A maker of composite aircraft parts cures them in large steel moulds. After every cure a mould has to be freed of residue, sanded and coated with release agent, which is now slow hand work in dust. The maker needs a fenced robot cell that does this on the mould's top, sides and ends.

The mould comes in two halves, 1240 kg together, 2.5 m long, 1.1 m wide over its lifting eyes and 1.2 m high. Its flat floor has four 22 mm holes, 1275 by 480 mm apart, and its nose overhangs to 1.58 m from their middle. Moulds come and go at floor level, without a crane. The work happens over an existing pit, 2920 mm square and 400 mm deep, with a cable conduit, a service trench and extraction for heavy gas. The site supplies air at 6 bar and liquid CO2 at 60 bar. The front stays open for loading, and the buyer guards it with a light curtain 600 mm ahead. Tools mate by ISO 9409-1-100-6-M8.

The builder makes special machines, has a good welding shop and few machinists, and can mill nothing longer than 2.2 m.

| Target | Limit |
|---|---|
| Yearly volume | 40 cells |
| Tool load, with its coupling | 45 kg, centred 150 mm ahead of the tool face and 180 mm off its axis |
| Bringing the mould's opposite side to the tools | 10 s at most |
| Floor area, doors open, with the light curtain | 9 by 7 m |
| Clear height above the floor | 4.2 m |
| Mass without the mould | 6.5 t |
| Supply | 400 V three-phase, 21 kW connected |
| Guarding | ISO 10218-2, ISO 13857 |
| Building cost | 250,000 euros at most |

The designer's answer:

**Getting round a 2.5 m mould**

The mould decides the layout. If it stood still, the arm would have to work all round it, and there is no floor for that. So I turn the mould and keep the arm on one side. The nose sweeps a radius of 1660 mm. The arm's line lies 2085 from the table's axis, so the nose passes the carriage's front edge, at 335, with 90 to spare in plan.

The tools need a rack outside that sweep. An arm fixed opposite the table would have to put its wrist 2.8 m to the side to fetch one. I choose an arm of ordinary size on a floor track with 2200 of travel. Its wrist reaches 280 + 850 + 1110 = 2240 from the vertical axis.

The carriage, its travel and the shock absorbers need 3430 between the end stops, and the bed is 3920 long. That is too long for the mill, so it is two welded modules, bolted and dowelled in the middle. Welding warps them, so the seats for rails and rack are milled afterwards.

**A turntable 400 mm high**

The mould stands on a stand with four swivel castors and rolls in at floor level. The turntable must therefore fill the pit exactly. From the bottom: 80 mm tubes, 116 mm pedestals, a 25 mm bed, a slewing ring, a 25 mm hub, 10 mm feet, 70 mm ribs and a 15 mm disc. With the ring's 10 mm step and two milled seats 3 deep, this adds up to 400. The whole platform is too wide for the mill, so bed, pedestals and cross beams must be welded and milled first, which the model's order lacks.

A solid disc as deep as ribs and plate would weigh 4.91 m² x 0.085 m x 7850 = 3.3 t and break the mass limit. The 15 mm plate weighs 580 kg and its eight ribs about 60.

Mould and stand come to about 1500 kg. I take them at a radius of 1 m and add the disc: 1500 + 580 x 1.25² / 2 = 1950 kg m². Reaching 25°/s in 0.5 s takes 1950 x 0.87 = 1.7 kN m. A 2.8 kW motor, an 80 to 1 gearbox and a 24-tooth pinion on the 150-tooth ring give 750 x 0.95 x 6.25 = 4.45 kN m. Half a turn takes 180 / 25 + 0.5 = 7.7 s.

Four skids steer the stand between guides with 2 of play a side. Bumpers stop it, and two toggle clamps hold it. Joists carry the deck where the castors cross.

**45 kg at full stretch**

The shoulder's worst case is the arm held out level. With estimated link masses, the moment is 9.81 x (45 x 2.33 + 20 x 1.96 + 85 x 1.0 + 80 x 0.43) = 2.6 kN m. A 4 kW motor with a 185 to 1 cycloidal reducer gives 22 x 185 x 0.85 = 3.46 kN m for good. This needs no counterbalance, which saves a mechanism.

The elbow needs about 1.0 kN m and has 1.59. At the wrist the load's centre lies 0.37 m from the bend: 45 x 9.81 x 0.37 = 0.16 kN m, against 0.28 on A4 and on A5. A6 sees 0.08 against 0.113. The A4 unit's two roller rows take about 0.3 kN m of tilt and are rated for 1.16.

Motors at the wrist would be simpler. But three of 5.5 kg, 1.0 m further out than at the elbow, would add 16.5 x 9.81 x 1.0 = 0.16 kN m to shoulder and elbow alike and make the wrist bulky close to the mould. I put them over the elbow and drive the wrist by three concentric shafts. The price is more gears, and backlash that has to be set with spacers.

Base, column and lower arm are ductile iron. The narrowest part of the lower arm is about 204 by 127 with 12 mm walls. Even the drive's full 6 kN m there gives about 20 MPa, so stiffness rules. From the elbow outwards the castings are A356, because each kilogram at the wrist costs 19 N m at the shoulder. All are sand cast: at 40 a year a wooden pattern pays, and neither a die nor milling from solid does. The hollows need cores and the faces need draft, and only joint faces, seats and holes are machined.

The lower arm hangs on one side of each reducer. At the shoulder 15 M16 screws of class 12.9 hold it by friction: 15 x 130 kN x 0.12 x 0.072 m = 17 kN m.

The carriage runs on two size 35 rails. Moving about 800 kg to 1.5 m/s in 0.3 s takes 4 kN, and the rack drive peaks at 5. At full speed the carriage holds 800 x 1.5² / 2 = 900 J, and each end absorber takes 1360.

One motor size for all eight axes would ease stock-keeping, but eight of 4 kW make 32 kW. Two of 4, three of 2.8 and three of 1.2 kW make 20.

**A fence that the arm can reach**

With the sander the tool reaches about 2.9 m from the arm's axis, and the rear fence stands 1450 behind it. Moving the side fences out of reach, with 850 more for a person's arm, would make the cell 2.2 + 2 x 3.77 = 9.7 m wide. That does not fit.

So the fence stays at 6.6 by 5.5 m between post centres. A diamond mesh with openings of about 120 lets an arm through, so a 2 mm polycarbonate pane closes each of the 32 fields. It lies outside the mesh, and a push presses it on to the steel. This is cheaper than a thick free-standing pane. One rivet in a close hole locates each pane, and the other five sit in 9 mm holes to let it grow with heat.

The controller also holds carriage, arm and tool in a monitored zone. It lies 500 inside the posts, or 900 below a height of 900, because an arm can pass under the panels. Their gap of 150 alone would also admit a leg, for which ISO 13857 asks 1100. So a steel bar 20 high runs along the foot of each panel and of the door, with 70 free below it and 60 above. For gaps up to 80 the standard asks 650, so the floor may dip by 10. The lines to the control units pass over the bar. The zone's top is at 3.8 m.

**Frames, lines and assembly**

Track, turntable, stand, rack and fence are S235: tubes sawn, plates laser cut, and most of it welded. This suits the shop and the cost aim. Motors, reducers, rails, slewing ring, tools and control units are bought. Pinions are hobbed and case-hardened, and the two wrist covers are printed in PA12.

Cables reach the carriage through a chain behind the track. In the base the harness lies in a 1190 loop, which takes ±185° of A1 at 156° a metre. It then runs up through the hollow reducer and inside the lower arm. Air, signals and CO2 go on in a spiral beside the forearm, which pays out as the wrist turns. Without power the CO2 valves shut and the line vents outdoors. A gas alarm that shuts them too must be added.

The track is levelled and anchored first. Column and base are joined aside and lowered on to two dowels, and the arm grows outwards from there. The turntable's platform goes into the pit as one frame, and hub and disc follow. Its drive comes out downwards and then slides to the front. The fence comes late and the control units last.

**Against the brief**

- Volume: the processes suit it and none needs a costly tool; the machinists' hours for 40 sets aren't added up yet.
- Tool load, 45 kg: met for holding on every axis at full stretch, with estimated link masses; at speed to be tested.
- Opposite side: met, 7.7 s.
- Floor area: met, about 8.2 by 6.2 m.
- Height: met; held straight up, the sander ends at 975 + 850 + 1110 + 683 = 3.62 m, or 3.78 m with the riser.
- Mass: met, 5.50 t by estimate.
- Supply: open. 20 kW of motors and 0.9 kW of 24 V supplies are outputs, and losses take the input past 21. The buyer must say whether the controller's rated 13 kVA counts instead; if not, motors must shrink.
- Air and CO2: met; the fittings bear 10 bar against 6, and 100 against 60.
- Mould, pit and tool flange: met; four 20 mm pins, 10 mm of room round the platform, and the standard's flange.
- Cover of all the mould's surfaces: missed on the top. With the sander square to it over the table's axis, the wrist lies 1805 out from the shoulder and 911 up: 2022, against a reach of 1960. The base needs a riser of 160; the rest is to be tested.
- Guarding: not met while the zone's second channel stays as it is; the rest to be tested. Stopping distances and performance level must be validated on the built cell, and the front relies on the buyer's curtain. It leaves 905 to the mould's nose, 0.57 s at a hand's 1.6 m/s; the table's stopping time must be worked out against that.
- Cost: not costed; prices and hours must be summed before release. Sand castings, sawn tube, three motor sizes, bought drives and thin panes serve it.

One weak spot I can't accept. The resolver board has one channel, so the zone's second channel is the commanded angles. The motors follow these by the same resolvers, so one false reading can deceive both channels and send the arm through the fence. The zone needs a second, independent reading of every axis of arm and track. I still have to work out where these sensors sit, how their lines get through the harness and how the safety board reads them. At A4 to A6 they belong on the joint's side of the belts, since a motor's resolver can't see a belt break.

Two others stay open. At the rack the spray head stays only 58 inside the zone, with an estimated stop of 45; brake times must confirm that, or the nest moves in. The elbow reducer's screws bite into as-cast aluminium and rely on 30 mm of thread; that must be worked out against their preload, or thread inserts added. One I accept: the table's 0.2 of tooth backlash grows to 0.2 x 1660 / 450 = 0.7 at the mould's nose.

The model that follows doesn't have the second readings, the riser, the gas alarm or the platform's new welding order yet. I won't release the cell for building until it has them.

design.py (build123d, millimetres) builds the pieces and their assembly, and ends with product, the parts list, where each made piece names the folder of its shop programs. Its other words: bodies: what moves as one, the first standing still; joins: how the copies of a body hold; joints: a tree, each at 0 in the pose drawn; stops: copies that meet at the end of a range; couples: gears, screws, belts and cables; followers: pushed along until they touch; cables: drawn only; order: each copy with the way it comes from, and how far; show: about six seconds of the product at work; stands: false if it is held, hung or bolted down; mounted: what a wall, door or bench holds; pushed: stays until it is moved on; yearly: how many are made in a year; spec: the ratings, loads, sizes and flows of such a product; drives: what moves each axis; tools: tool points with their payload. Part 1 of 7:

FILE: design.py
"""Mould cleaning cell: a six-axis arm on a floor track, a turntable, a tool rack, a fence and three control units."""

import math
from bisect import bisect
from collections import namedtuple
from functools import cache
from itertools import accumulate

from build123d import *


# ---------------------------------------------------------------- Main sizes

ROBOT_X, ROBOT_Y = 3386, 4050  # A1 axis, from the front left fence post
CARRIAGE_TOP = 400
SHOULDER_OUT, SHOULDER_UP = 280, 575  # A2 from A1 and above the base
LOWER_ARM = 850  # A2 to A3
ELBOW_OFFSET = 145  # A3 to the forearm's axis
FOREARM = 1100  # A3 to the wrist centre
FLANGE_OUT = 170  # wrist centre to the tool flange's face
TRACK_RANGE = (-1000, 1200)
TABLE_X, TABLE_Y, TABLE_TOP = 4000, 1965, 400  # the platform stands in a pit as deep as it is high, so that its deck is flush with the floor

# Frames. The arm points to -x and its lower arm is on the -y side.
FLOOR = Pos(0, 0, TABLE_TOP)  # the top of the building's slab, on which track, rack, fence and control units stand; z = 0 is the bottom of the pit in it
ROBOT = FLOOR * Pos(ROBOT_X, ROBOT_Y, CARRIAGE_TOP)
SHOULDER = ROBOT * Pos(-SHOULDER_OUT, 0, SHOULDER_UP)
ELBOW = SHOULDER * Pos(0, 0, LOWER_ARM)
WRIST = ELBOW * Pos(-FOREARM, 0, ELBOW_OFFSET)
TABLE = Pos(TABLE_X, TABLE_Y, 0)
HERE, DOWN = Location(), Rot(180, 0, 0)
TO_X, TO_MX, TO_Y, TO_MY = Rot(0, 90, 0), Rot(0, -90, 0), Rot(-90, 0, 0), Rot(90, 0, 0)  # z turned to +x, -x, +y, -y

# ---------------------------------------------------------------- Standard sizes and features

PITCH = {3: 0.5, 4: 0.7, 5: 0.8, 6: 1, 8: 1.25, 10: 1.5, 12: 1.75, 16: 2, 20: 2.5}
CLEAR = {3: 3.4, 4: 4.5, 5: 5.5, 6: 6.6, 8: 9, 10: 11, 12: 13.5, 16: 17.5, 20: 22}
HEAD = {3: 5.5, 4: 7, 5: 8.5, 6: 10, 8: 13, 10: 16, 12: 18, 16: 24, 20: 30}  # ISO 4762
SOCKET = {3: 2.5, 4: 3, 5: 4, 6: 5, 8: 6, 10: 8, 12: 10, 16: 14, 20: 17}
Bolts = namedtuple("Bolts", "m pcd n start", defaults=[0])
Key = namedtuple("Key", "w h length sunk")  # DIN 6885 A; sunk: its depth in the shaft
KEY_3, KEY_4 = Key(3, 3, 10, 1.8), Key(4, 4, 12, 2.2)
TIGHT, SNUG, PRESS = 0.015, 0.01, 0.03  # interference: a ground seat, the seat of a 12 mm bearing, a ground press fit
HUB_FIT, SLIP, WIDE_SLIP = 0.02, 0.04, 0.16  # clearance: a keyed hub, a pilot, a pilot in a milled bore of 200 or more
SET_M, SET_L = 5, 6  # the set screw of a hub; it stands at a right angle to the key
SPOT_FACE, TOOLING_D = 2, 8  # depth of a spot face under a screw head; holes for a fixture's screws
DOWEL_FLOAT = 1  # a dowel that only clocks a piece lies in a slot, which points at the piece's pilot or first dowel and is so much longer either way
ZERO_D, ZERO_DEPTH = 5, 6  # a reamed hole on each side of a joint: gauge pins in the two lie against one straightedge when the joint stands as drawn
UP = (Align.CENTER, Align.CENTER, Align.MIN)
CUT = Mode.SUBTRACT


def polar(r, angle):
    return r * math.cos(math.radians(angle)), r * math.sin(math.radians(angle))


def on(frame, points, z=0):
    """Places at these points of a frame, at height z."""
    return [frame * Pos(x, y, z) for x, y in points]


def circle(frame, bolts, z=0):
    """Places on a bolt circle."""
    return on(frame, [polar(bolts.pcd / 2, bolts.start + 360 * k / bolts.n) for k in range(bolts.n)], z)


def grid(xs, ys):
    return [(x, y) for x in xs for y in ys]


def both(v):
    return -v, v


def rod(frame, d, z0, z1, mode=Mode.ADD):
    """A cylinder along a frame's z."""
    with Locations(frame * Pos(0, 0, min(z0, z1))):
        Cylinder(d / 2, abs(z1 - z0), align=UP, mode=mode)


def block(xs, ys, zs, mode=Mode.ADD, frame=HERE):
    with Locations(frame * Pos(sum(xs) / 2, sum(ys) / 2, sum(zs) / 2)):
        Box(*(abs(b - a) for a, b in (xs, ys, zs)), mode=mode)


def holes(places, d, depth):
    """Holes that go down from each place."""
    with Locations(*places):
        Cylinder(d / 2, depth, align=(Align.CENTER, Align.CENTER, Align.MAX), mode=CUT)


def lead_in(frame, d, z, size=0.8):
    """The chamfer at the mouth of a bore that opens along a frame's z."""
    with Locations(frame * Pos(0, 0, z - size)):
        Cone(d / 2, d / 2 + size, size, align=UP, mode=CUT)


def seat(frame, d, z, depth, size=0.8):
    """A bore with a lead-in, from height z down."""
    rod(frame, d, z - depth, z, CUT)
    lead_in(frame, d, z, size)


def steps(rows, chamfer_size, inside=False):
    """The (radius, z) line of a stepped round (rows: diameter, from z, to z) with its outer corners broken."""
    way, line = -1 if inside else 1, []
    for k, (d, z0, z1) in enumerate(rows):
        r = d / 2
        for z, other, toward in ((z0, rows[k - 1][0] if k else None, 1), (z1, rows[k + 1][0] if k + 1 < len(rows) else None, -1)):
            broken = d and (other is None or way * (d - other) > 2 * chamfer_size + 0.5 and other)
            line += [(r - way * chamfer_size, z), (r, z + toward * chamfer_size)][::toward] if broken else [(r, z)]
    return line


def spun(line, frame=HERE, mode=Mode.ADD):
    """Revolves a closed (radius, z) line about a frame's z."""
    with BuildSketch(Plane.XZ) as outline:
        Polygon(*line, align=None)
    add(frame * Solid.revolve(outline.sketch.face(), 360, Axis.Z), mode=mode)


Turned = namedtuple("Turned", "outside inside chamfer", defaults=[None, 0.5])


def turned(sizes):
    """The blank of a turned piece."""
    inside = sizes.inside or [(0, sizes.outside[0][1], sizes.outside[-1][2])]
    spun(steps(sizes.outside, sizes.chamfer) + steps(inside, sizes.chamfer, True)[::-1])


def hull(*discs):
    """The outline of a band round two discs (x, y, radius)."""
    (x0, y0, r0), (x1, y1, r1) = discs
    way, lean = math.degrees(math.atan2(y1 - y0, x1 - x0)), math.degrees(math.acos((r0 - r1) / math.hypot(x1 - x0, y1 - y0)))
    a, b = ([Vector(x, y) + Vector(*polar(r, way + t)) for t in (lean, far, -lean)] for x, y, r, far in ((x0, y0, r0, 180), (x1, y1, r1, 0)))
    return Face(Wire([Edge.make_three_point_arc(*a), Edge.make_line(a[2], b[2]), Edge.make_three_point_arc(*b[::-1]), Edge.make_line(b[0], a[0])]))


def dowel_slot(d, x, y):
    """The outline of a dowel's slot, which points at the origin."""
    r, angle = math.hypot(x, y), math.degrees(math.atan2(y, x))
    return hull(*[(*polar(r + more, angle), d / 2) for more in both(DOWEL_FLOAT)])


def outline(points, radius=0):
    """A polygon with rounded corners."""
    with BuildSketch() as shape:
        turn = sum(a[0] * b[1] - a[1] * b[0] for a, b in zip(points, points[1:] + points[:1]))
        Polygon(*(points if turn > 0 else points[::-1]), align=None)
        if radius:
            fillet(shape.vertices(), radius)
    return shape.sketch.face()


def oblong(xs, ys, radius=0):
    return outline([(xs[0], ys[0]), (xs[1], ys[0]), (xs[1], ys[1]), (xs[0], ys[1])], radius)


def prism(frame, face, z0, z1, mode=Mode.ADD):
    """Extrudes a flat outline along a frame's z."""
    extrude(frame * Pos(0, 0, z0) * face, amount=z1 - z0, dir=Plane(frame).z_dir, mode=mode)


def key_room(key, d, z, frame=HERE, height=None, mode=CUT):
    """The keyway of a shaft, toward +x and centred on z; with Mode.ADD, the key itself."""
    with BuildSketch() as slot:
        SlotOverall(key.length, key.w)
    prism(frame * Pos(0, 0, z) * TO_X, slot.sketch.face(), d / 2 - key.sunk, d / 2 - key.sunk + (height or key.h), mode)


def keyway_top(key, d):
    return d / 2 + key.h - key.sunk + 0.2


def hub_keyway(key, d, z0, z1):
    block((0, keyway_top(key, d)), both(key.w / 2), (z0, z1), CUT)


def keyed_bore(key, d, z0, z1, tight=0):
    rod(HERE, d - tight, z0, z1, CUT)
    hub_keyway(key, d, z0, z1)


def set_screw_place(frame, d, z):
    """On a shaft of this diameter, toward +y."""
    return frame * Pos(0, d / 2 + SET_L, z) * TO_Y


def set_screw_hole(z, reach):
    rod(Pos(0, 0, z) * TO_Y, SET_M, 0, reach, CUT)


def root_fillet(module, teeth, backlash):
    """What the rounded tip of the hob leaves at a pinion's root, as (radius, angle from the tooth's middle)."""
    pitch, tip, pressure = module * teeth / 2, 0.25 * module, math.radians(20)
    depth, points = 1.25 * module - tip, []
    centre = math.pi * module / 4 + backlash / 2 - depth * math.tan(pressure) - tip / math.cos(pressure)
    for a in map(math.radians, (90, 50, 30, 20)):
        x, y = depth / math.tan(a) + tip * math.cos(a), pitch - depth - tip * math.sin(a)
        points.append((math.hypot(x, y), 180 / teeth - math.degrees(math.atan2(x, y) - (depth / math.tan(a) - centre) / pitch)))
    return points


def flank(module, teeth, backlash, shift=0, hobbed=False):
    """Half an involute tooth from root to tip, as (radius, angle from its middle)."""
    pitch, pressure = module * teeth / 2, math.radians(20)
    base, root, tip = pitch * math.cos(pressure), pitch + (shift - 1.25) * module, pitch + (shift + 1) * module
    involute = lambda a: math.tan(a) - a
    half = (math.pi * module / 2 + 2 * shift * module * math.tan(pressure) - backlash) / (2 * pitch) + involute(pressure)
    foot = [(root, 0)] if root > base else root_fillet(module, teeth, backlash) if hobbed else [(root, math.degrees(half)), (base, 0)]
    radii = [foot[-1][0] + (tip - foot[-1][0]) * f for f in (0, 0.25, 0.6, 1)]
    return foot[:-1] + [(r, math.degrees(half - involute(math.acos(base / r)))) for r in radii]


def gear_face(module, teeth, backlash, shift=0, phase=0):
    """A spur gear's outline, with a tooth's middle at the angle phase."""
    half, edges = flank(module, teeth, backlash, shift, True), []
    for k in range(teeth):
        middle = phase + 360 * k / teeth
        rise, fall = [polar(r, middle - a) for r, a in half], [polar(r, middle + a) for r, a in half[::-1]]
        edges += [Edge.make_spline([Vector(*p) for p in rise[-4:]]), Edge.make_line(rise[-1], fall[0]), Edge.make_spline([Vector(*p) for p in fall[:4]])]
        edges += [Edge.make_spline([Vector(*p) for p in foot]) for foot in (rise[:4], fall[-4:])] if len(half) > 4 else []
        edges.append(Edge.make_line(fall[-1], polar(half[0][0], middle + 360 / teeth - half[0][1])))
    return Face(Wire(edges))


# ---------------------------------------------------------------- Sculpted bodies


def section(x, y0, y1, z0, z1, n, mid, slope, side):
    """The outline across X at x: y0 to y1 wide at height mid, z0 to z1 high. n: 2 an ellipse, 3 full, 6 nearly square; (above, below) if they differ. Both halves lean in from mid by slope, the draft."""
    y, half, edges = (y0 + y1) / 2, (y1 - y0) / 2, []
    for high, power in zip((z1 - mid, z0 - mid), n if isinstance(n, tuple) else (n, n)):
        if abs(high) < 1e-6:
            edges.append(Edge.make_line((x, y1, mid), (x, y0, mid)))
            continue
        lean = min(slope * abs(high), 0.6 * half)
        turns = [k * math.pi / 400 for k in range(401)]
        rise = [abs(math.sin(t)) ** (2 / power) if 0 < k < 400 else 0 for k, t in enumerate(turns)]
        fine = [Vector(x, y + (half - lean * r) * math.copysign(abs(math.cos(t)) ** (2 / power), math.cos(t)), mid + high * r) for t, r in zip(turns, rise)]
        run = [0, *accumulate((b - a).length for a, b in zip(fine, fine[1:]))]
        spots = [(bisect(run, s := run[-1] * k / 12) - 1, s) for k in range(1, 12)]
        points = [fine[0], *(fine[i] + (fine[i + 1] - fine[i]) * ((s - run[i]) / (run[i + 1] - run[i])) for i, s in spots), fine[-1]]
        ways = [Vector(0, -lean, way * high).normalized() * (run[-1] / 12) for way in (1, -1)]
        edges.append(Edge.make_spline(points, ways, parameters=list(range(13)), scale=False))
    return Wire([edges[side < 0], Edge.make_line((x, y0, mid), (x, y1, mid))] if side else edges)


def rounded(s, depth, how):
    """Rows that close the end s over depth: a "dome", a barrel about "y" or "z" (which narrows at its tip, for draft), or "flat" with an edge of that radius."""
    x, y0, y1, z0, z1, n, mid = s
    y, out = (y0 + y1) / 2, []
    for f in (0.12, 0.2, 0.3, 0.4, 0.5, 0.6, 0.7, 0.8, 0.87, 0.93, 0.97, 0.99, 1):
        fy, fz = {"dome": (f, f), "y": (1, f), "z": (f, 1 - (1 - f) ** 4 * 1.3), "flat": (1, 1)}[how]
        edge = abs(depth) * (1 - f) * (how == "flat")
        out.append((x + depth * (1 - math.sqrt(1 - f * f)), y + (y0 - y) * fy + edge, y + (y1 - y) * fy - edge, mid + (z0 - mid) * fz + edge, mid + (z1 - mid) * fz - edge, n, mid))
    return out


def even(rows):
    """Rows at even steps, on curves that pass through the given ones and never overshoot them: a loft through uneven sections bulges."""
    flat = [(*r[:5], *(r[5] if isinstance(r[5], tuple) else (r[5], r[5])), r[6]) for r in rows]
    steps = [math.hypot(b[0] - a[0], max(abs(v - u) for u, v in zip(a[1:5], b[1:5]))) for a, b in zip(flat, flat[1:])]
    rates = [[(v - u) / h for u, v in zip(a, b)] for a, b, h in zip(flat, flat[1:], steps)]
    slopes = [rates[0], *([2 * p * q / (p + q) if p * q > 0 else 0 for p, q in zip(a, b)] for a, b in zip(rates, rates[1:])), rates[-1]]
    out, count = [], min(max(round(sum(steps) / 15), 20), 40)
    for i in range(count):
        s, k = i * sum(steps) / (count - 1), 0
        while k < len(steps) - 1 and s > steps[k]:
            s, k = s - steps[k], k + 1
        t, h = s / steps[k], steps[k]
        r = [(1 + 2 * t) * (1 - t) ** 2 * a + t * (1 - t) ** 2 * h * p + t * t * (3 - 2 * t) * b + t * t * (t - 1) * h * q for a, b, p, q in zip(flat[k], flat[k + 1], slopes[k], slopes[k + 1])]
        out.append((*r[:5], (r[5], r[6]), r[7]))
    return out


def laid(rows, wall, start, end, past):
    rows = [(*r[:5], r[5] if len(r) > 5 else 2.5, r[6] if len(r) > 6 else (r[3] + r[4]) / 2) for r in rows]
    if wall:
        slope = lambda k, i: (rows[min(k + 1, len(rows) - 1)][i] - rows[max(k - 1, 0)][i]) / (rows[min(k + 1, len(rows) - 1)][0] - rows[max(k - 1, 0)][0])
        rows = [(r[0], *(r[i] + wall * math.hypot(1, slope(k, i)) * (1 if i % 2 else -1) for i in range(1, 5)), *r[5:]) for k, r in enumerate(rows)]
    for way, how in ((1, start), (-1, end)):
        first, rest = (rows[0], rows[1:]) if way > 0 else (rows[-1], rows[-2::-1])
        first = (first[0] + way * (wall if how else -past * bool(wall)), *first[1:])
        rows = ((rounded(first, way * max(how[0] - wall, 1), how[1]) if how else [first]) + rest)[::way]
    return even(rows)


def body(rows, wall=0.0, start=None, end=None, side=0, past=1.0, draft=1.5, at=Plane.XY):
    """A smooth solid along X through rows (x, y0, y1, z0, z1, n, mid); n and mid may be left off; mid = z0 (a flat bottom) is for solid bodies with square or dome ends only.
    start, end: (depth, "dome", "y", "z" or "flat") closes that end inside the first or last x, round or with an edge radius, and the next row lies further in than depth; None cuts it square and leaves it open.
    With wall: the room inside, which runs past an open end. side: 1 or -1 gives only what lies above or below mid; a room then reaches 1 past it, so that a half shell is the one less the other. at: where X, Y and Z lie."""
    rows = [(*r[:6], r[6] - side * bool(wall)) for r in laid(rows, wall, start, end, past)]
    near = [(rows[max(k - 1, 0)], rows[min(k + 1, len(rows) - 1)]) for k in range(len(rows))]
    steep = [min(math.hypot(1, max(abs(b[1] - a[1]), abs(b[2] - a[2])) / (b[0] - a[0])), 4) for a, b in near]
    return Solid.make_loft([at * section(*r, math.tan(math.radians(draft)) * s, side) for r, s in zip(rows, steep)])


# ---------------------------------------------------------------- Standard parts and bought units


@cache
def make_screw(m, length):
    """ISO 4762 socket cap screw."""
    with BuildPart() as screw:
        spun([(0, -length), (m / 2 - 0.6, -length), (m / 2, 0.6 - length), (m / 2, 0), (HEAD[m] / 2, 0), (HEAD[m] / 2, 0.9 * m), (0.44 * HEAD[m], m), (0, m)])
        with BuildSketch(Plane.XY.offset(m)):
            RegularPolygon(SOCKET[m] / 2, 6, major_radius=False)
        extrude(amount=-0.55 * m, mode=CUT)
    return screw.part


@cache
def make_set_screw():
    """ISO 4026."""
    with BuildPart() as screw:
        turned(Turned([(SET_M, -SET_L, 0)], None, 0.6))
        with BuildSketch():
            RegularPolygon(SET_M / 4, 6, major_radius=False)
        extrude(amount=-SET_L / 2, mode=CUT)
    return screw.part


NUT_M4, NUT_M6, NUT_M16 = (4, 7, 3.2), (6, 10, 5.2), (16, 24, 14.8)  # ISO 4032: thread, flats, height
WASHER_M5, WASHER_M12, LARGE_WASHER_M5, GEAR_SHIM = (5.3, 10, 1), (13, 24, 2.5), (5.3, 15, 1), (12.1, 18, 1)


@cache
def make_nut(d, flats, height):
    with BuildPart() as nut:
        with BuildSketch():
            RegularPolygon(flats / 2, 6, major_radius=False)
            Circle(d / 2, mode=CUT)
        extrude(amount=height)
    return nut.part


@cache
def make_dowel(d, length):
    """ISO 2338 dowel pin."""
    with BuildPart() as pin:
        turned(Turned([(d, 0, length)]))
    return pin.part


@cache
def make_key(key):
    with BuildPart() as part:
        key_room(key, 0, 0, mode=Mode.ADD)
    return part.part


@cache
def make_ring(bore, outside, width):
    with BuildPart() as part:
        turned(Turned([(outside, 0, width)], [(bore, 0, width)], min(0.3, width / 10)))
    return part.part


BEARING_6800, BEARING_6901, BEARING_6205, BEARING_6805, BEARING_6808, BEARING_6820 = (10, 19, 5), (12, 24, 6), (25, 52, 15), (25, 37, 7), (40, 52, 7), (100, 125, 13)
NEEDLE_HK1312 = (13.03, 19, 12)


def make_inner_ring(bearing):
    bore, outside, width = bearing
    return make_ring(bore, bore + 0.32 * (outside - bore), width)


@cache
def make_outer_ring(bearing):
    """With its balls, its cage and its seals, which lie below the faces."""
    bore, outside, width = bearing
    with BuildPart() as ring:
        add(make_ring(bore + 0.32 * (outside - bore) + 0.1, outside, width))
        for z in (0, width - 0.4):
            rod(HERE, bore + 0.7 * (outside - bore), z, z + 0.4, CUT)
    return ring.part


O_CORD, O_GROOVE_W, O_GROOVE_DEPTH = 3, 4, 2.4  # squeezed 20 %, the groove 74 % full


@cache
def make_o_ring(bore):
    with BuildPart() as ring:
        Torus((bore + O_CORD) / 2, O_CORD / 2)
    return ring.part


@cache
def make_lip_seal(shaft, outside, width):
    """DIN 3760 rotary shaft seal; its open side is at z = 0."""
    r, big = shaft / 2, outside / 2
    with BuildPart() as seal:
        spun([(big, 0), (big, width), (r + 1, width), (r + 1, 4), (r, 3), (r, 2), (r + 1, 1), (r + 2.5, 1), (r + 2.5, width - 2), (big - 1.5, width - 2), (big - 1.5, 0)])
    return seal.part


PLUG_M, PLUG_PITCH, PLUG_SHANK, FEELER_D = 12, 1.5, 12, 5


@cache
def make_plug(height=4.5, feeler=0):
    """A DIN 908 plug on its sealing ring, or a zeroing cartridge with its feeler pin and cap."""
    with BuildPart() as plug:
        turned(Turned([(FEELER_D, -feeler, -PLUG_SHANK)] * bool(feeler) + [(PLUG_M, -PLUG_SHANK, 0), (17, 0, height)]))
        with BuildSketch(Plane.XY.offset(height)):
            RegularPolygon(3, 6, major_radius=False)
        extrude(amount=-7, mode=CUT)
    return plug.part


EARTH_M, LUG_T, LUG_END = 6, 2, (32, 0, 4.5)


@cache
def make_earth_lug():
    """Tubular cable lug; the wire leaves along +x."""
    with BuildPart() as lug:
        plate(oblong((-7, 14), both(6), 2), LUG_T, (CLEAR[EARTH_M], [(0, 0)]))
        rod(Pos(0, 0, LUG_END[2]) * TO_X, 8.5, 11, LUG_END[0])
    return lug.part


# Servomotors: flange face at z = 0, shaft along +z, plugs on the +y side
Servo = namedtuple("Servo", "flange thick pilot bolts shaft reach key length watts standstill kg")
SERVO_L = Servo(155, 14, 130, Bolts(10, 165, 4, 45), 32, 58, Key(10, 8, 40, 5), 215, 4000, 22, 21)
SERVO_M = Servo(126, 12, 110, Bolts(8, 130, 4, 45), 24, 50, Key(8, 7, 32, 4), 200, 2800, 12, 12)
SERVO_S = Servo(90, 10, 80, Bolts(6, 100, 4, 45), 19, 60, Key(6, 6, 32, 3.5), 190, 1200, 4, 5.5)
SPIGOT = 3  # height of a motor's pilot


def servo_radius(s):
    """Half the octagonal body, which leaves a key room at each screw."""
    return (s.bolts.pcd - HEAD[s.bolts.m]) / 2 - 2


def servo_plugs(s):
    """Mouths of the power plug and the resolver plug; their cables leave along -z."""
    return [Vector(x, servo_radius(s) + 11, 42 - s.length) for x in both(0.2 * servo_radius(s) + 3)]


@cache
def make_servo_case(s):
    r = servo_radius(s)
    with BuildPart() as case:
        prism(HERE, oblong(both(s.flange / 2), both(s.flange / 2), 8), -s.thick, 0)
        rod(HERE, s.pilot - SLIP, 0, SPIGOT)
        with BuildSketch():
            RegularPolygon(r, 8, major_radius=False, rotation=22.5)
        extrude(amount=24 - s.length)
        spun([(0, 5 - s.length), (0.4 * r, 5 - s.length), (0.45 * r, -s.length), (0.8 * r, -s.length), (0.9 * r, 24 - s.length), (0, 24 - s.length)])
        for mouth in servo_plugs(s):
            rod(Pos(mouth), 20, 0, 42)
            block((mouth.X - 8, mouth.X + 8), (r - 1, mouth.Y), (mouth.Z + 20, mouth.Z + 40))
        holes(circle(HERE, s.bolts), CLEAR[s.bolts.m], s.thick)
        rod(HERE, 2 * r - 12, 30 - s.length, -22, CUT)
        rod(HERE, r, 10 - s.length, 30 - s.length, CUT)
        rod(HERE, s.shaft + 0.1, -22, SPIGOT, CUT)  # front bearing
    return case.part


@cache
def make_servo_stator(s):
    r = servo_radius(s)
    with BuildPart() as stator:
        turned(Turned([(2 * r - 20, 68 - s.length, 80 - s.length), (2 * r - 12, 80 - s.length, -38), (2 * r - 20, -38, -26)], [(r + 1, 68 - s.length, -26)]))
    return stator.part


@cache
def make_servo_rotor(s):
    with BuildPart() as rotor:
        turned(Turned([(14, 12 - s.length, 31 - s.length), (s.shaft, 31 - s.length, 80 - s.length), (servo_radius(s), 80 - s.length, -38), (s.shaft + 8, -38, -22.1), (s.shaft, -22.1, s.reach)]))
        key_room(s.key, s.shaft, s.reach - 5 - s.key.length / 2, mode=Mode.ADD)
    return rotor.part


def make_servo_brake(s):
    """Permanent-magnet holding brake, with the rear bearing."""
    return make_ring(s.shaft + 0.1, 2 * servo_radius(s) - 12, 32)


def make_servo_resolver(s):
    return make_ring(14.4, servo_radius(s), 16)


def brake_place(frame, s):
    return frame * Pos(0, 0, 30 - s.length)


def resolver_place(frame, s):
    return frame * Pos(0, 0, 13 - s.length)


# Reducers: the flange stands on z = 0 and the output face looks up at z = out
Reducer = namedtuple("Reducer", "od thick bolts body depth out out_d out_bolts out_depth bore ratio torque")
CYCLO_1 = Reducer(368, 25, Bolts(12, 340, 12, 15), 310, 40, 60, 262, Bolts(16, 200, 9, 20), 28, 96, 35, 1960)
CYCLO_2 = Reducer(295, 22, Bolts(10, 270, 12, 15), 246, 58, 40, 206, Bolts(16, 144, 16), 28, 51, 185, 3720)
CYCLO_3 = Reducer(238, 20, Bolts(10, 218, 10), 196, 44, 38, 164, Bolts(12, 120, 16), 22, 41, 156, 1600)
CYCLO_4 = Reducer(138, 10, Bolts(6, 125, 8, 22.5), 113, 32, 25, 97, Bolts(6, 74, 12), 14, 51, 100, 280)
WAVE_5 = Reducer(138, 10, Bolts(6, 125, 8, 22.5), 113, 4, 42, 86, Bolts(6, 60, 12), 14, 21, 100, 280)
CYCLO_6 = Reducer(107, 8, Bolts(5, 96, 8, 22.5), 85, 10, 26, 66, Bolts(6, 48, 6), 12, 15, 80, 113)
CARRIER_PILOT, CARRIER_PILOT_H = 80, 6  # the spigot on the carriers of A2 and A3
CARRIER_DOWEL = (12, 40)
CENTRE_MODULE, CENTRE_TEETH, A1_PINION_TEETH, CENTRE_FACE = 2, 112, 28, 24
CYCLOS, CASE_RING_AT, CARRIER_RING = (CYCLO_1, CYCLO_2, CYCLO_3), -10, 147  # the O-rings on their cases, and in the face of the A1 carrier


def carrier_screws(frame, u, z):
    """On the carriers of A2 and A3 a dowel takes the first place of the circle."""
    return circle(frame, u.out_bolts, z)[u in CYCLOS[1:]:]


def carrier_dowel(frame, u, z):
    return circle(frame, u.out_bolts, z)[0]


def case_ring(u):
    """The bore of the O-ring on a reducer's case."""
    return round(u.body - 2 * O_GROOVE_DEPTH)


ROLLER_W = 5


def roller_rows(u):
    """Where the output's bearings lie; A4 and A6 carry their whole overhung load, on two rows far apart."""
    return [u.out - 14] + [6 - u.depth] * (u in (CYCLO_4, CYCLO_6))


def ring_groove(inner, outer, z0, z1):
    spun([(inner / 2, z0), (outer / 2, z0), (outer / 2, z1), (inner / 2, z1)], mode=CUT)


@cache
def make_reducer_case(u):
    """Pin ring or circular spline, with the outer race of the output bearing."""
    with BuildPart() as case:
        turned(Turned([(u.body - (WIDE_SLIP if u in CYCLOS else SLIP), -u.depth, 0), (u.od, 0, u.thick), (u.body, u.thick, u.out - 4)], [(u.bore, -u.depth, 3 - u.depth), (u.out_d + 0.06, 3 - u.depth, u.out - 4)]))
        for z in roller_rows(u):
            rod(HERE, u.out_d + 6.2, z - 0.05, z + ROLLER_W + 0.05, CUT)
        holes(circle(HERE, u.bolts, u.thick), CLEAR[u.bolts.m], u.thick)
        if u in CYCLOS:
            ring_groove(u.body - 2 * O_GROOVE_DEPTH, u.body, CASE_RING_AT - O_GROOVE_W / 2, CASE_RING_AT + O_GROOVE_W / 2)
        if u == WAVE_5:
            holes(circle(DOWN, FAR_COVER_BOLTS, u.depth), FAR_COVER_BOLTS.m, 10)
    return case.part


@cache
def make_reducer_output(u):
    """Carrier with its cranks and discs, or flexspline with its output flange."""
    closed = u in (CYCLO_2, CYCLO_3)
    with BuildPart() as output:
        turned(Turned([(u.out_d - SLIP, 3.1 - u.depth, u.out)] + [(CARRIER_PILOT - SLIP, u.out, u.out + CARRIER_PILOT_H)] * closed))
        for z in roller_rows(u):
            rod(HERE, u.out_d + 6, z, z + ROLLER_W)
        rod(HERE, u.bore, -u.depth, u.out - 8 * closed, CUT)
        holes(carrier_screws(HERE, u, u.out), u.out_bolts.m, u.out_depth)
        if closed:
            holes([carrier_dowel(HERE, u, u.out)], CARRIER_DOWEL[0], CARRIER_DOWEL[1] / 2)
        if u == CYCLO_1:
            rod(Pos(*polar(DRAIN_R, -DRAIN_ANGLE)), DRAIN_D, -u.depth, u.out, CUT)  # the grease's way between the cranks
            ring_groove(CARRIER_RING, CARRIER_RING + 2 * O_GROOVE_W, u.out - O_GROOVE_DEPTH, u.out)
    return output.part


@cache
def make_input_gear(u, s, face):
    """The input gear of A2 or A3, in the motor's frame; face: the distance from the motor to the reducer's seat."""
    with BuildPart() as gear:
        turned(Turned([(u.bore - 1, SPIGOT + 1, face + u.out - 9)]))
        keyed_bore(s.key, s.shaft, 0, s.reach, TIGHT)
    return gear.part


def make_centre_gear():
    low = -CYCLO_1.depth - 5
    with BuildPart() as gear:
        prism(HERE, gear_face(CENTRE_MODULE, CENTRE_TEETH, 0.1), low - CENTRE_FACE, low)
        rod(HERE, CYCLO_1.bore - 0.1, low, CYCLO_1.out - 14)
        rod(HERE, CABLE_TUBE_D + 4, low - CENTRE_FACE, CYCLO_1.out, CUT)
    return gear.part


def make_a4_input():
    back = -CYCLO_4.depth
    with BuildPart() as sleeve:
        turned(Turned([(CYCLO_4.bore + 7, back - 3, back - 0.05), (CYCLO_4.bore - 0.1, back - 0.05, 10)]))
        rod(HERE, A4_TUBE.d + 4, back - 3, back, CUT)
        keyed_bore(KEY_4, A4_SEAT, back, 10)
    return sleeve.part


@cache
def make_input_shaft(u, apex, mitre, bore):
    """The input shaft of A5 or A6, from its mitre gear's apex."""
    with BuildPart() as shaft:
        turned(Turned([(bore + TIGHT, mitre.front, mitre.mount), (u.bore - 0.1, mitre.mount, apex)]))
        key_room(mitre.key, bore, mitre.mount - 1 - mitre.key.length / 2, mode=Mode.ADD)
    return shaft.part


# Mitre gears: the cone's apex at the origin, the hub toward +z
Mitre = namedtuple("Mitre", "module teeth face front mount hub key")
MITRE_5, MITRE_6 = Mitre(1.5, 32, 7, 20, 40, 33, KEY_4), Mitre(1.5, 20, 6, 11.5, 24, 20, KEY_3)


@cache
def make_mitre_gear(g, bore):
    cone, half = g.module * g.teeth / math.sqrt(2), math.sqrt(0.5)
    small = 1 - g.face / cone
    spot = lambda height, f: ((cone + height) * half * f, (cone - height) * half * f)  # radius and z at a height over the pitch cone
    root, tip = -1.25 * g.module, g.module
    side = [(r - cone, r * math.radians(a)) for r, a in flank(g.module, g.teeth * math.sqrt(2), 0.2)]
    side = [(root - 0.3, side[0][1]), side[-3], side[-2], (tip, side[-1][1])]
    tooth = [Wire.make_polygon([(spot(h, f)[0], way * w * f, spot(h, f)[1]) for way in (1, -1) for h, w in side[::way]]) for f in (small, 1)]
    with BuildPart() as gear:
        back = spot(root - 2, 1)
        spun([(0, g.front), (spot(root, small)[0] - 1, g.front), spot(root, small), spot(root, 1), back, (g.hub / 2, back[1]), (g.hub / 2, g.mount), (0, g.mount)])
        with PolarLocations(0, g.teeth, start_angle=90 / g.teeth):
            add(Solid.make_loft(tooth, ruled=True))
        keyed_bore(g.key, bore, 0, g.mount)
    return gear.part


# HTD 5M belts and pulleys
BELT_PITCH, BELT_W, PULLEY_W, BELT_LAND, BELT_BACK = 5, 15, 20, 0.57, 1.2
BELT_TOOTH = ((-1.6, 0), (-0.9, 2), (0.9, 2), (1.6, 0))
Pulley = namedtuple("Pulley", "teeth bore key hub hub_l screw_at flanges", defaults=[("hub", "far")])


def pitch_radius(teeth):
    return teeth * BELT_PITCH / (2 * math.pi)


@cache
def make_pulley(p, bearing=None):
    """The hub's end is at z = 0; a bearing may sit in the far end."""
    r, top = pitch_radius(p.teeth) - BELT_LAND, p.hub_l + PULLEY_W
    rim = [polar(radius, 360 * k / p.teeth + math.degrees(u / r)) for k in range(p.teeth) for u, radius in ((-1.7, r), (-1.1, r - 2.2), (1.1, r - 2.2), (1.7, r))]
    with BuildPart() as pulley:
        prism(HERE, outline(rim), p.hub_l, top)
        rod(HERE, p.hub, 0, p.hub_l)
        for z in map({"hub": p.hub_l, "far": top - 1.5}.get, p.flanges):
            rod(HERE, 2 * r + 5, z, z + 1.5)
        keyed_bore(p.key, p.bore, 0, top - (bearing[2] + 1 if bearing else 0), -HUB_FIT)
        set_screw_hole(p.screw_at, r + 1)
        if bearing:
            rod(HERE, bearing[1] - 4, top - bearing[2] - 1, top, CUT)
            rod(HERE, bearing[1] - TIGHT, top - bearing[2], top, CUT)
    return pulley.part


IDLER_D, IDLER_FOOT, IDLER_M = 40, 11, 6  # a roller on the belt's back is as large as the pulleys, and turns no faster
IDLER_ROLL = (8, IDLER_D, BELT_W + 2)


def belt_line(teeth, centres, roller, out):
    """The line that lies so far outside the pitch line: clockwise round two like pulleys, at the origin and on +x; roller: how high the idler's centre stands halfway between them."""
    r, bend, far = pitch_radius(teeth) + out, IDLER_D / 2 + BELT_BACK - out, Vector(centres, 0)
    idler = Vector(centres / 2, roller)
    wrap = math.degrees(math.asin((r + bend) / idler.length) - math.atan2(idler.Y, idler.X)) if roller else 0
    arcs = [(Vector(), r, 180, 90 - wrap), *[(idler, bend, 270 - wrap, 270 + wrap)] * bool(roller), (far, r, 90 + wrap, -90), (Vector(), r, 270, 180)]
    points = [[centre + Vector(*polar(radius, a)) for a in (start, (start + end) / 2, end)] for centre, radius, start, end in arcs]
    edges = [Edge.make_three_point_arc(*points[0])]
    for last, arc in zip(points, points[1:]):
        edges += [Edge.make_line(last[-1], arc[0]), Edge.make_three_point_arc(*arc)]
    return Wire(edges)


@cache
def make_belt(teeth, centres, roller=0):
    line = belt_line(teeth, centres, roller, 0)
    spots = [((k * BELT_PITCH + u) / line.length % 1, BELT_LAND + h) for k in range(round(line.length / BELT_PITCH)) for u, h in BELT_TOOTH]
    inside = [line @ s + (line % s).cross(Vector(0, 0, depth)) for s, depth in spots]
    with BuildPart() as belt:
        prism(HERE, Face(belt_line(teeth, centres, roller, BELT_BACK)), -BELT_W / 2, BELT_W / 2)
        prism(HERE, outline([(p.X, p.Y) for p in inside]), -BELT_W / 2, BELT_W / 2, CUT)
    return belt.part


def make_idler_roller():
    """With its two ball bearings."""
    bore, d, width = IDLER_ROLL
    with BuildPart() as roller:
        rod(HERE, d, 0, width)
        rod(HERE, d + 4, width - 1, width)
        rod(HERE, bore, 0, width, CUT)
    return roller.part


def make_idler(reach):
    """The arm that swings about its screw, with the roller's pin."""
    pin, top = IDLER_ROLL[0], IDLER_FOOT + 1 + IDLER_ROLL[2]
    with BuildPart() as idler:
        rod(HERE, 14, 0, IDLER_FOOT)
        prism(HERE, hull((0, 0, 7), (reach, 0, 7)), IDLER_FOOT - 4, IDLER_FOOT)
        for d, z0, z1 in ((pin + 3, IDLER_FOOT, IDLER_FOOT + 0.95), (pin - SLIP, IDLER_FOOT, top + 1), (pin + 3, top + 0.05, top + 1.5)):
            rod(Pos(reach, 0), d, z0, z1)
        rod(HERE, CLEAR[IDLER_M], 0, IDLER_FOOT, CUT)
    return idler.part


# ---------------------------------------------------------------- Base and connector box

BASE_D, BASE_H, BASE_WALL = 424, 181, 20
BASE_FLOOR = (105, 135)  # under the A1 carrier
FOOT_X, FOOT_Y, FOOT_H, FOOT_R = 170, 235, 30, 40
BASE_FEET = grid(both(FOOT_X), both(FOOT_Y))
BASE_DOWELS, DOWEL_SUNK = [(-FOOT_X + 32, -FOOT_Y + 28), (FOOT_X - 32, FOOT_Y - 28)], 14
BASE_DOWEL_D, BASE_DOWEL_DEPTH = 12, 18  # the base takes the first in a hole and the second in a slot
DUCT_END, DUCT_W, DUCT_H = 276, 110, 125
SILL_START, SILL_H = 200, 20  # the duct's floor makes its mouth a window, which the connector box covers all round
BOX_SCREWS = grid((-30, -100), both(92))  # on the duct's end, as seen along +x
BOX_L, BOX_W, BOX_Z, BOX_WALL = 121, 205, (6, 168), 6
BOX_LID_SCREWS = grid((-BOX_Z[0] - 12, -BOX_Z[1] + 12), (-BOX_W + 12, 0, BOX_W - 12))
BOX_LID_T = 3
BOX_MOUTH = oblong((-105, -34), both(70), 15)
BOARD_L, BOARD_W, BOARD_T, STANDOFF_H, SOCKET_NUT_H = 160, 100, 1.6, 10, 6
BOARD_HOLES = grid(both(BOARD_L / 2 - 5), both(BOARD_W / 2 - 5))
SOCKETS = [(-125, -35, 25), (-125, -90, 16), (-125, -135, 12)]  # x, y and diameter of the data, air and CO2 sockets in the lid
# The motor socket is a heavy rectangular connector of size 24 B, with that size's flange, screw holes and panel cut-out
MOTOR_SOCKET, SOCKET_FLANGE, SOCKET_CUT, SOCKET_HOLES, SOCKET_M = Pos(-50, -62), (43, 140, 4), (35, 112), grid(both(16), both(65)), 4
SOCKET_H, HOOD, INSERT_IN, TRUNK_D = 28, (43, 120, 76), 10, 28
HOOD_ENTRY = (0, HOOD[1] / 2 + 30, BOX_LID_T + SOCKET_H + 46)  # the mouth of its gland
RESOLVER_PLUGS, DATA_PLUG = grid((-36, 4, 44), both(43)), (-72, 0)  # on the board
BOX = Pos(DUCT_END, 0, 0) * TO_X
BOX_LID = BOX * Pos(0, 0, BOX_L)
BOARD_ON_LID = Pos(-87, 100, 0) * Rot(0, 0, 90) * DOWN
BASE_EARTH, LID_EARTH = Pos(245, 0, DUCT_H) * Rot(0, 0, 90), Pos(-135, -170) * DOWN
DUCT_ROOM, DUCT_CLAMP = (76, 72), Pos(245, 0, 62) * TO_MX  # half its width at the floor and at the roof; where the harness is gripped
# The harness as (x, y, diameter): six motor cables, six resolver cables, and the tools' air hose, signal cable and CO2 line
HARNESS = [(*polar(7, a), 11) for a in (0, 120, 240)] + [(*polar(20, 30 * k), d) for k, d in zip((0, 3, 6, 1, 2, 4, 5, 7, 8, 10, 9, 11), (8, 8, 8, 6, 6, 6, 6, 6, 6, 10, 6, 6))]
ARM_HARNESS = [way for k, way in enumerate(HARNESS) if k not in (0, 1, 6, 7)]
GRIP = 0.6  # how far a rubber insert is wider than its hole
# The drag stop of A1: the column's lug throws the toggle over from one ear to the other, and is stopped by it at 187 either way
TOGGLE_AXIS, TOGGLE_L, TOGGLE_R, TOGGLE_T, TOGGLE_LEAN = Pos(-233, 0, 93) * TO_MX, 128, 18, 20, 40
TOGGLE_PIN_D, EAR_Y, EAR_OUT, EAR_TOP, LUG_W, LUG_OUT = 20, (58, 108), 260, 176, 40, 268
TOGGLE_PIN = Turned([(TOGGLE_PIN_D + 2 * PRESS, -34, -1), (TOGGLE_PIN_D + 1.7, -1, TOGGLE_T + 0.3), (32, TOGGLE_T + 0.3, TOGGLE_T + 5)])
A1_ZERO = polar(204, 135)  # a gauge pin through the column drops into the base when A1 stands as drawn
# Old grease leaves the A1 reducer at its lowest point, through the base's floor
DRAIN_ANGLE, DRAIN_R, DRAIN_OUT, DRAIN_D, DRAIN_M, DRAIN_THREAD = 80, 62, 209, 10, 16, 16
DRAIN = Rot(0, 0, DRAIN_ANGLE) * Pos(DRAIN_OUT, 0, sum(BASE_FLOOR) / 2) * TO_X
DRAIN_L = DRAIN_OUT - DRAIN_R + DRAIN_D


def drafted(face, z0, z1, taper=2):
    """A prism that narrows from z0 toward z1."""
    return Solid.extrude_taper(Pos(0, 0, z0) * face, Vector(0, 0, z1 - z0), taper)


@cache
def base_outside():
    with BuildPart() as base:
        spun([(0, 0), (BASE_D / 2, 0), (BASE_D / 2 - 6, BASE_H - 4), (BASE_D / 2 - 10, BASE_H), (0, BASE_H)])
        for x, y in BASE_FEET:
            add(drafted(hull((0.55 * x, 0.55 * y, 75), (x, y, FOOT_R)), 0, FOOT_H, 5))
            rib = Rot(0, 0, math.degrees(math.atan2(y, x))) * TO_MY
            add(Solid.make_loft([rib * Wire.make_polygon([(150, z, -w), (far, z, -w), (far, z, w), (150, z, w)]) for z, far, w in ((FOOT_H - 1, 262, 11), (100, 205, 8))], ruled=True))
        add(Solid.make_loft([(Pos(0, 0, z) * oblong((150, DUCT_END), both(w))).outer_wire() for z, w in ((0, DUCT_W + 4), (DUCT_H, DUCT_W))], ruled=True))
        for way in (-1, 1):
            flank = TOGGLE_AXIS * Rot(0, 0, way * TOGGLE_LEAN) * Pos(0, way * TOGGLE_R) * Rot(-90 * way, 0, 0)
            add(drafted(oblong((-EAR_OUT, -160), sorted(way * y for y in EAR_Y), 8), 0, EAR_TOP).split(Plane(flank), Keep.TOP))
        add(drafted(oblong((TOGGLE_AXIS.position.X - 2, -190), both(26), 8), 0, TOGGLE_AXIS.position.Z + 24))
        spun([(0, 0), (20, 0), (14, BASE_H), (0, BASE_H)], Pos(*A1_ZERO))
    return base.part


@cache
def base_room():
    """The hollow under the floor, and the cable duct."""
    with BuildPart() as room:
        r = BASE_D / 2 - BASE_WALL
        spun([(0, 0), (r, 0), (r - 4, BASE_FLOOR[0] - 12), (r - 16, BASE_FLOOR[0]), (0, BASE_FLOOR[0])])
        add(Solid.make_loft([(Pos(0, 0, z) * oblong((100, DUCT_END), both(w))).outer_wire() for z, w in zip((0, BASE_FLOOR[0]), DUCT_ROOM)], ruled=True))
    return room.part


BASE_WELL = [(0, BASE_FLOOR[1] + 2), (180, BASE_FLOOR[1] + 2), (188, BASE_FLOOR[1] + 10), (190, BASE_H), (0, BASE_H)]
BASE_SEAL = (80, 100, 10)


def make_base():
    with BuildPart() as base:
        add(base_outside())
        add(base_room(), mode=CUT)
        block((SILL_START, DUCT_END), both(DUCT_W), (0, SILL_H))
        spun(BASE_WELL, mode=CUT)
        seat(HERE, CYCLO_1.out_d, BASE_FLOOR[1] + 2, 2)
        seat(HERE, BASE_SEAL[1], BASE_FLOOR[1], BASE_SEAL[2])
        rod(HERE, BASE_SEAL[0] + 8, 0, BASE_FLOOR[1], CUT)
        holes(circle(HERE, CYCLO_1.out_bolts, BASE_FLOOR[1]), CLEAR[16], 40)
        holes(circle(HERE, CYCLO_1.out_bolts, BASE_FLOOR[0] + SPOT_FACE), 28, SPOT_FACE)
        holes(on(HERE, BASE_FEET, FOOT_H), CLEAR[20], FOOT_H)
        holes(on(HERE, BASE_FEET, FOOT_H), 36, SPOT_FACE)
        rod(Pos(*BASE_DOWELS[0]), BASE_DOWEL_D, 0, BASE_DOWEL_DEPTH, CUT)
        prism(HERE, dowel_slot(BASE_DOWEL_D, *BASE_DOWELS[1]), 0, BASE_DOWEL_DEPTH, CUT)
        holes(on(BOX, BOX_SCREWS), 8, 18)
        holes([BASE_EARTH], EARTH_M, 12)
        holes([TOGGLE_AXIS], TOGGLE_PIN_D, 35)
        holes(on(HERE, [A1_ZERO], BASE_H), TOOLING_D, 12)
        holes([DRAIN], DRAIN_M - PLUG_PITCH, DRAIN_L)
        holes([DRAIN], DRAIN_M, DRAIN_THREAD)
        rod(Pos(*polar(DRAIN_R, DRAIN_ANGLE)), DRAIN_D, DRAIN.position.Z, BASE_FLOOR[1], CUT)
    return base.part


def make_stop_toggle():
    with BuildPart() as toggle:
        plate(hull((0, 0, TOGGLE_R), (TOGGLE_L, 0, TOGGLE_R)), TOGGLE_T, (TOGGLE_PIN_D + 2, [(0, 0)]))
    return toggle.part


def make_drain_plug():
    """DIN 906; its thread's taper is left off"""
    with BuildPart() as plug:
        turned(Turned([(DRAIN_M, -10, 0)]))
        with BuildSketch():
            RegularPolygon(4, 6, major_radius=False)
        extrude(amount=-5, mode=CUT)
    return plug.part


def cable_insert(face, length, ways):
    """A split rubber insert that grips each cable in a hole of its own."""
    plate(face, length, *((d, [(x, y)]) for x, y, d in ways))


def make_duct_clamp():
    low, high = SILL_H - DUCT_CLAMP.position.Z - GRIP, BASE_FLOOR[0] - DUCT_CLAMP.position.Z + GRIP
    with BuildPart() as clamp:
        cable_insert(outline([(low, -DUCT_ROOM[0]), (high, -DUCT_ROOM[1] - GRIP), (high, DUCT_ROOM[1] + GRIP), (low, DUCT_ROOM[0])]), 30, HARNESS)
    return clamp.part


def make_round_insert(hole, length, ways):
    with BuildPart() as insert:
        cable_insert(Face(Wire.make_circle((hole + GRIP) / 2)), length, ways)
    return insert.part


@cache
def box_outside():
    return Solid.extrude_taper(Pos(0, 0, BOX_L) * oblong((-BOX_Z[1], -BOX_Z[0]), both(BOX_W), 10), Vector(0, 0, -BOX_L), 1.5, flip_inner=False)


@cache
def box_room():
    """With a boss for each screw of the lid, and the cable way in the floor."""
    with BuildSketch() as mouth:
        add(oblong((-BOX_Z[1] + BOX_WALL, -BOX_Z[0] - BOX_WALL), both(BOX_W - BOX_WALL)))
        with Locations(*BOX_LID_SCREWS):
            Rectangle(20, 20, mode=CUT)
        fillet(mouth.vertices(), 4.5)
    with BuildPart() as room:
        add(drafted(mouth.sketch.face(), BOX_L, BOX_WALL + 2, 1.5))
        add(drafted(BOX_MOUTH, BOX_WALL + 2, -4, 3))
    return room.part

def make_connector_box():
    with BuildPart() as box:
        add(box_outside())
        add(box_room(), mode=CUT)
        holes(on(HERE, BOX_SCREWS, BOX_WALL + 2), CLEAR[8], 10)
        holes(on(HERE, BOX_SCREWS, BOX_WALL + 2), 16, SPOT_FACE)
        holes(on(HERE, BOX_LID_SCREWS, BOX_L), 5, 14)
    return box.part


def make_box_lid():
    with BuildPart() as lid:
        prism(HERE, oblong((-BOX_Z[1], -BOX_Z[0]), both(BOX_W), 10), 0, BOX_LID_T)
        holes(on(HERE, BOX_LID_SCREWS, BOX_LID_T), CLEAR[5], BOX_LID_T)
        holes(on(BOARD_ON_LID, BOARD_HOLES), CLEAR[3], BOX_LID_T)
        holes([LID_EARTH], CLEAR[EARTH_M], BOX_LID_T)
        prism(MOTOR_SOCKET, oblong(*(both(v / 2) for v in SOCKET_CUT), 3), 0, BOX_LID_T, CUT)
        holes(on(MOTOR_SOCKET, SOCKET_HOLES, BOX_LID_T), CLEAR[SOCKET_M], BOX_LID_T)
        for x, y, d in SOCKETS:
            holes(on(HERE, [(x, y)], BOX_LID_T), d + 0.5, BOX_LID_T)
    return lid.part


@cache
def make_socket(d):
    """A keyed circular panel socket with the plug of the supply cable."""
    with BuildPart() as socket:
        turned(Turned([(d, -10, BOX_LID_T), (d + 10, BOX_LID_T, 8), (d + 2, 8, 24), (d + 6, 24, 44), (d - 6, 44, 62)]))
    return socket.part


def make_motor_socket():
    """The bulkhead housing on its gasket, with its insert, its two locking levers, and the hood and gland of the trunk cable."""
    (width, length, thick), top = SOCKET_FLANGE, BOX_LID_T + SOCKET_H
    with BuildPart() as socket:
        plate(oblong(both(width / 2), both(length / 2), 3), thick, (CLEAR[SOCKET_M], SOCKET_HOLES), frame=Pos(0, 0, BOX_LID_T))
        prism(HERE, oblong(*(both(v / 2 - 0.5) for v in SOCKET_CUT), 3), -INSERT_IN, BOX_LID_T)
        prism(HERE, oblong(both(HOOD[0] / 2), both(HOOD[1] / 2), 5), BOX_LID_T, top + HOOD[2])
        fillet(socket.edges().group_by(Axis.Z)[-1], 4)
        for x, y in grid(both(HOOD[0] / 2), both(HOOD[1] / 2 - 20)):
            prism(Pos(x, y, top) * TO_X, hull((12, 0, 7), (-12, 0, 5)), -3, 3)
        rod(Pos(HOOD_ENTRY) * TO_MY, TRUNK_D + 13, 0, HOOD_ENTRY[1])
    return socket.part


def make_resolver_board():
    with BuildPart() as board:
        prism(HERE, oblong(both(BOARD_L / 2), both(BOARD_W / 2)), 0, BOARD_T)
        holes(on(HERE, BOARD_HOLES, BOARD_T), 3.2, BOARD_T)
    return board.part


# ---------------------------------------------------------------- Column

A1_SEAT = BASE_FLOOR[1] + CYCLO_1.out
A1_UNIT = Pos(0, 0, A1_SEAT) * DOWN
COLUMN_LOW, COLUMN_TOP, MOTOR_PAD = 184, 314, 335
COLUMN_DRUM = [(0, COLUMN_LOW), (214, COLUMN_LOW), (216, 212), (228, 222), (228, 248), (222, 256), (194, 260), (190, COLUMN_TOP - 8), (182, COLUMN_TOP), (0, COLUMN_TOP)]
GEAR_ROOM_TOP = 284
GEAR_ROOM = [(0, A1_SEAT), (135, A1_SEAT), (135, 232), (168, 232), (176, 240), (172, 254), (128, GEAR_ROOM_TOP), (0, GEAR_ROOM_TOP)]
A1_CENTRES = CENTRE_MODULE * (CENTRE_TEETH + A1_PINION_TEETH) / 2
A1_MOTOR = Pos(0, A1_CENTRES, MOTOR_PAD) * DOWN * Rot(0, 0, 90)
CABLE_TUBE_D, CABLE_WELL, CABLE_WELL_AT, CABLE_WELL_DEPTH = 80, 180, (-10, -42), 12
LINK_FACE = 200  # the outputs of A2 and A3 from the arm's middle plane
A2_AXIS = Pos(-SHOULDER_OUT, 0, SHOULDER_UP) * TO_MY  # z counts from the middle plane toward the lower arm
A2_SEAT, A2_MOTOR_FACE, HOUSING_RIM = LINK_FACE - CYCLO_2.out, 75, LINK_FACE - 5
A2_BARREL = [(0, A2_MOTOR_FACE), (104, A2_MOTOR_FACE), (128, 88), (152, 112), (164, 140), (165, HOUSING_RIM - 4), (161, HOUSING_RIM), (0, HOUSING_RIM)]
A2_MOTOR = A2_AXIS * Pos(0, 0, A2_MOTOR_FACE) * Rot(0, 0, -120)
A2_SEAL, A3_SEAL = (50, 72, 8), (40, 62, 7)
A2_MOTOR_ROOM, A3_MOTOR_ROOM = 218, 186  # round the corners of the motors' flanges
UPRIGHT = Plane(origin=(0, 0, 0), x_dir=(0, 0, 1), z_dir=(0, 1, 0))  # rows: z, x from, x to, y from, y to
COLUMN_LEG = [(230, -205, -95, -85, 85, 3), (300, -275, -105, -140, 85, 3), (380, -350, -112, -178, 45, 3.5), (460, -405, -122, -188, -45, 4), (560, -425, -135, -186, -100, 4)]
LEG_ROOM = [(290, -235, -135, -105, 55, 3), (335, -290, -128, -140, 50, 3), (380, -328, -130, -160, 25, 3.5), (415, -355, -135, -166, -15, 3.5)]
LEG_WINDOW = Pos(-215, 0, 350) * TO_Y
LEG_CORNER = oblong((-190, -140), (-126, -76), 18), 405, 464  # the hollow goes on up beside the A2 reducer
A2_STOPS = [polar(205, a) for a in (-96, -4)]
STOP_D, STOP_L, STOP_SUNK, STOP_LUG_R, STOP_SLEEVE = 40, 48, 40, 38, (40, 60, 46)  # a solid pin, pressed into its lug, in a polyurethane sleeve
STOP_PIN = Turned([(STOP_D + 2 * PRESS, -STOP_SUNK, STOP_L)], None, 1)
# Grease is pumped in at one plug of each reducer and leaves by the other; at A1 the second plug vents, and the drain is in the base
A1_PLUGS, A2_PLUGS = on(HERE, [(98, 17), (105, -60)], COLUMN_TOP), [A2_AXIS * Pos(*polar(92, a), A2_MOTOR_FACE) * DOWN for a in (-30, 150)]
# A zeroing cartridge's feeler drops into a hole in the lower arm when the joint stands as drawn
GAUGE_LUG_T, A2_GAUGE_R, A3_GAUGE_R, FEELER_L = 20, 180, 150, 29
A2_GAUGE, A3_GAUGE = (frame * Pos(0, r, HOUSING_RIM - GAUGE_LUG_T) * DOWN for frame, r in ((A2_AXIS, A2_GAUGE_R), (TO_MY, -A3_GAUGE_R)))
COLUMN_TOOLING = [A1_ZERO, (-A1_ZERO[0], -A1_ZERO[1])]  # the gauge hole and its like opposite serve the milling fixture


def motor_seat(frame, s, depth):
    """Pilot and threads for a motor whose shaft points along the frame's z."""
    seat(frame * DOWN, s.pilot, 0, SPIGOT + 1)
    holes(circle(frame * DOWN, s.bolts), s.bolts.m, depth)


def reducer_seat(frame, u, rim, depth):
    """Rim, pilot bore and threads for a reducer; rim: how far the housing stands past the flange's seat."""
    if rim:
        seat(frame, u.od + 4, rim, rim)
    seat(frame, u.body, 0, u.depth + 3)
    holes(circle(frame, u.bolts), u.bolts.m, depth)


def gauge_lug(frame, r):
    prism(frame, hull((0, 0.75 * r, 24), (0, r, 14)), HOUSING_RIM - GAUGE_LUG_T, HOUSING_RIM)


@cache
def column_outside():
    with BuildPart() as column:
        spun(COLUMN_DRUM)
        prism(Pos(0, A1_CENTRES), oblong(both(80), both(80), 24), 250, MOTOR_PAD)
        add(body(COLUMN_LEG, at=UPRIGHT, draft=0))
        spun(A2_BARREL, A2_AXIS)
        for x, y in A2_STOPS:
            prism(A2_AXIS, hull((0.62 * x, 0.62 * y, 48), (x, y, STOP_LUG_R)), HOUSING_RIM - STOP_SUNK - 8, HOUSING_RIM)
        gauge_lug(A2_AXIS, A2_GAUGE_R)
        prism(HERE, oblong((200, LUG_OUT), both(LUG_W / 2), 5), COLUMN_LOW, 246)
        rod(A2_AXIS, A2_MOTOR_ROOM, -100, A2_MOTOR_FACE, CUT)
        rod(Pos(*CABLE_WELL_AT), CABLE_WELL, COLUMN_TOP - CABLE_WELL_DEPTH, COLUMN_TOP + 4, CUT)
        add(body(LEG_ROOM, start=(14, "flat"), end=(14, "flat"), at=UPRIGHT, draft=0), mode=CUT)
        rod(LEG_WINDOW, 70, 0, 120, CUT)
        prism(HERE, *LEG_CORNER, CUT)
        spun(GEAR_ROOM, mode=CUT)
        rod(Pos(0, A1_CENTRES), 76, A1_SEAT + 39, MOTOR_PAD, CUT)
    return column.part
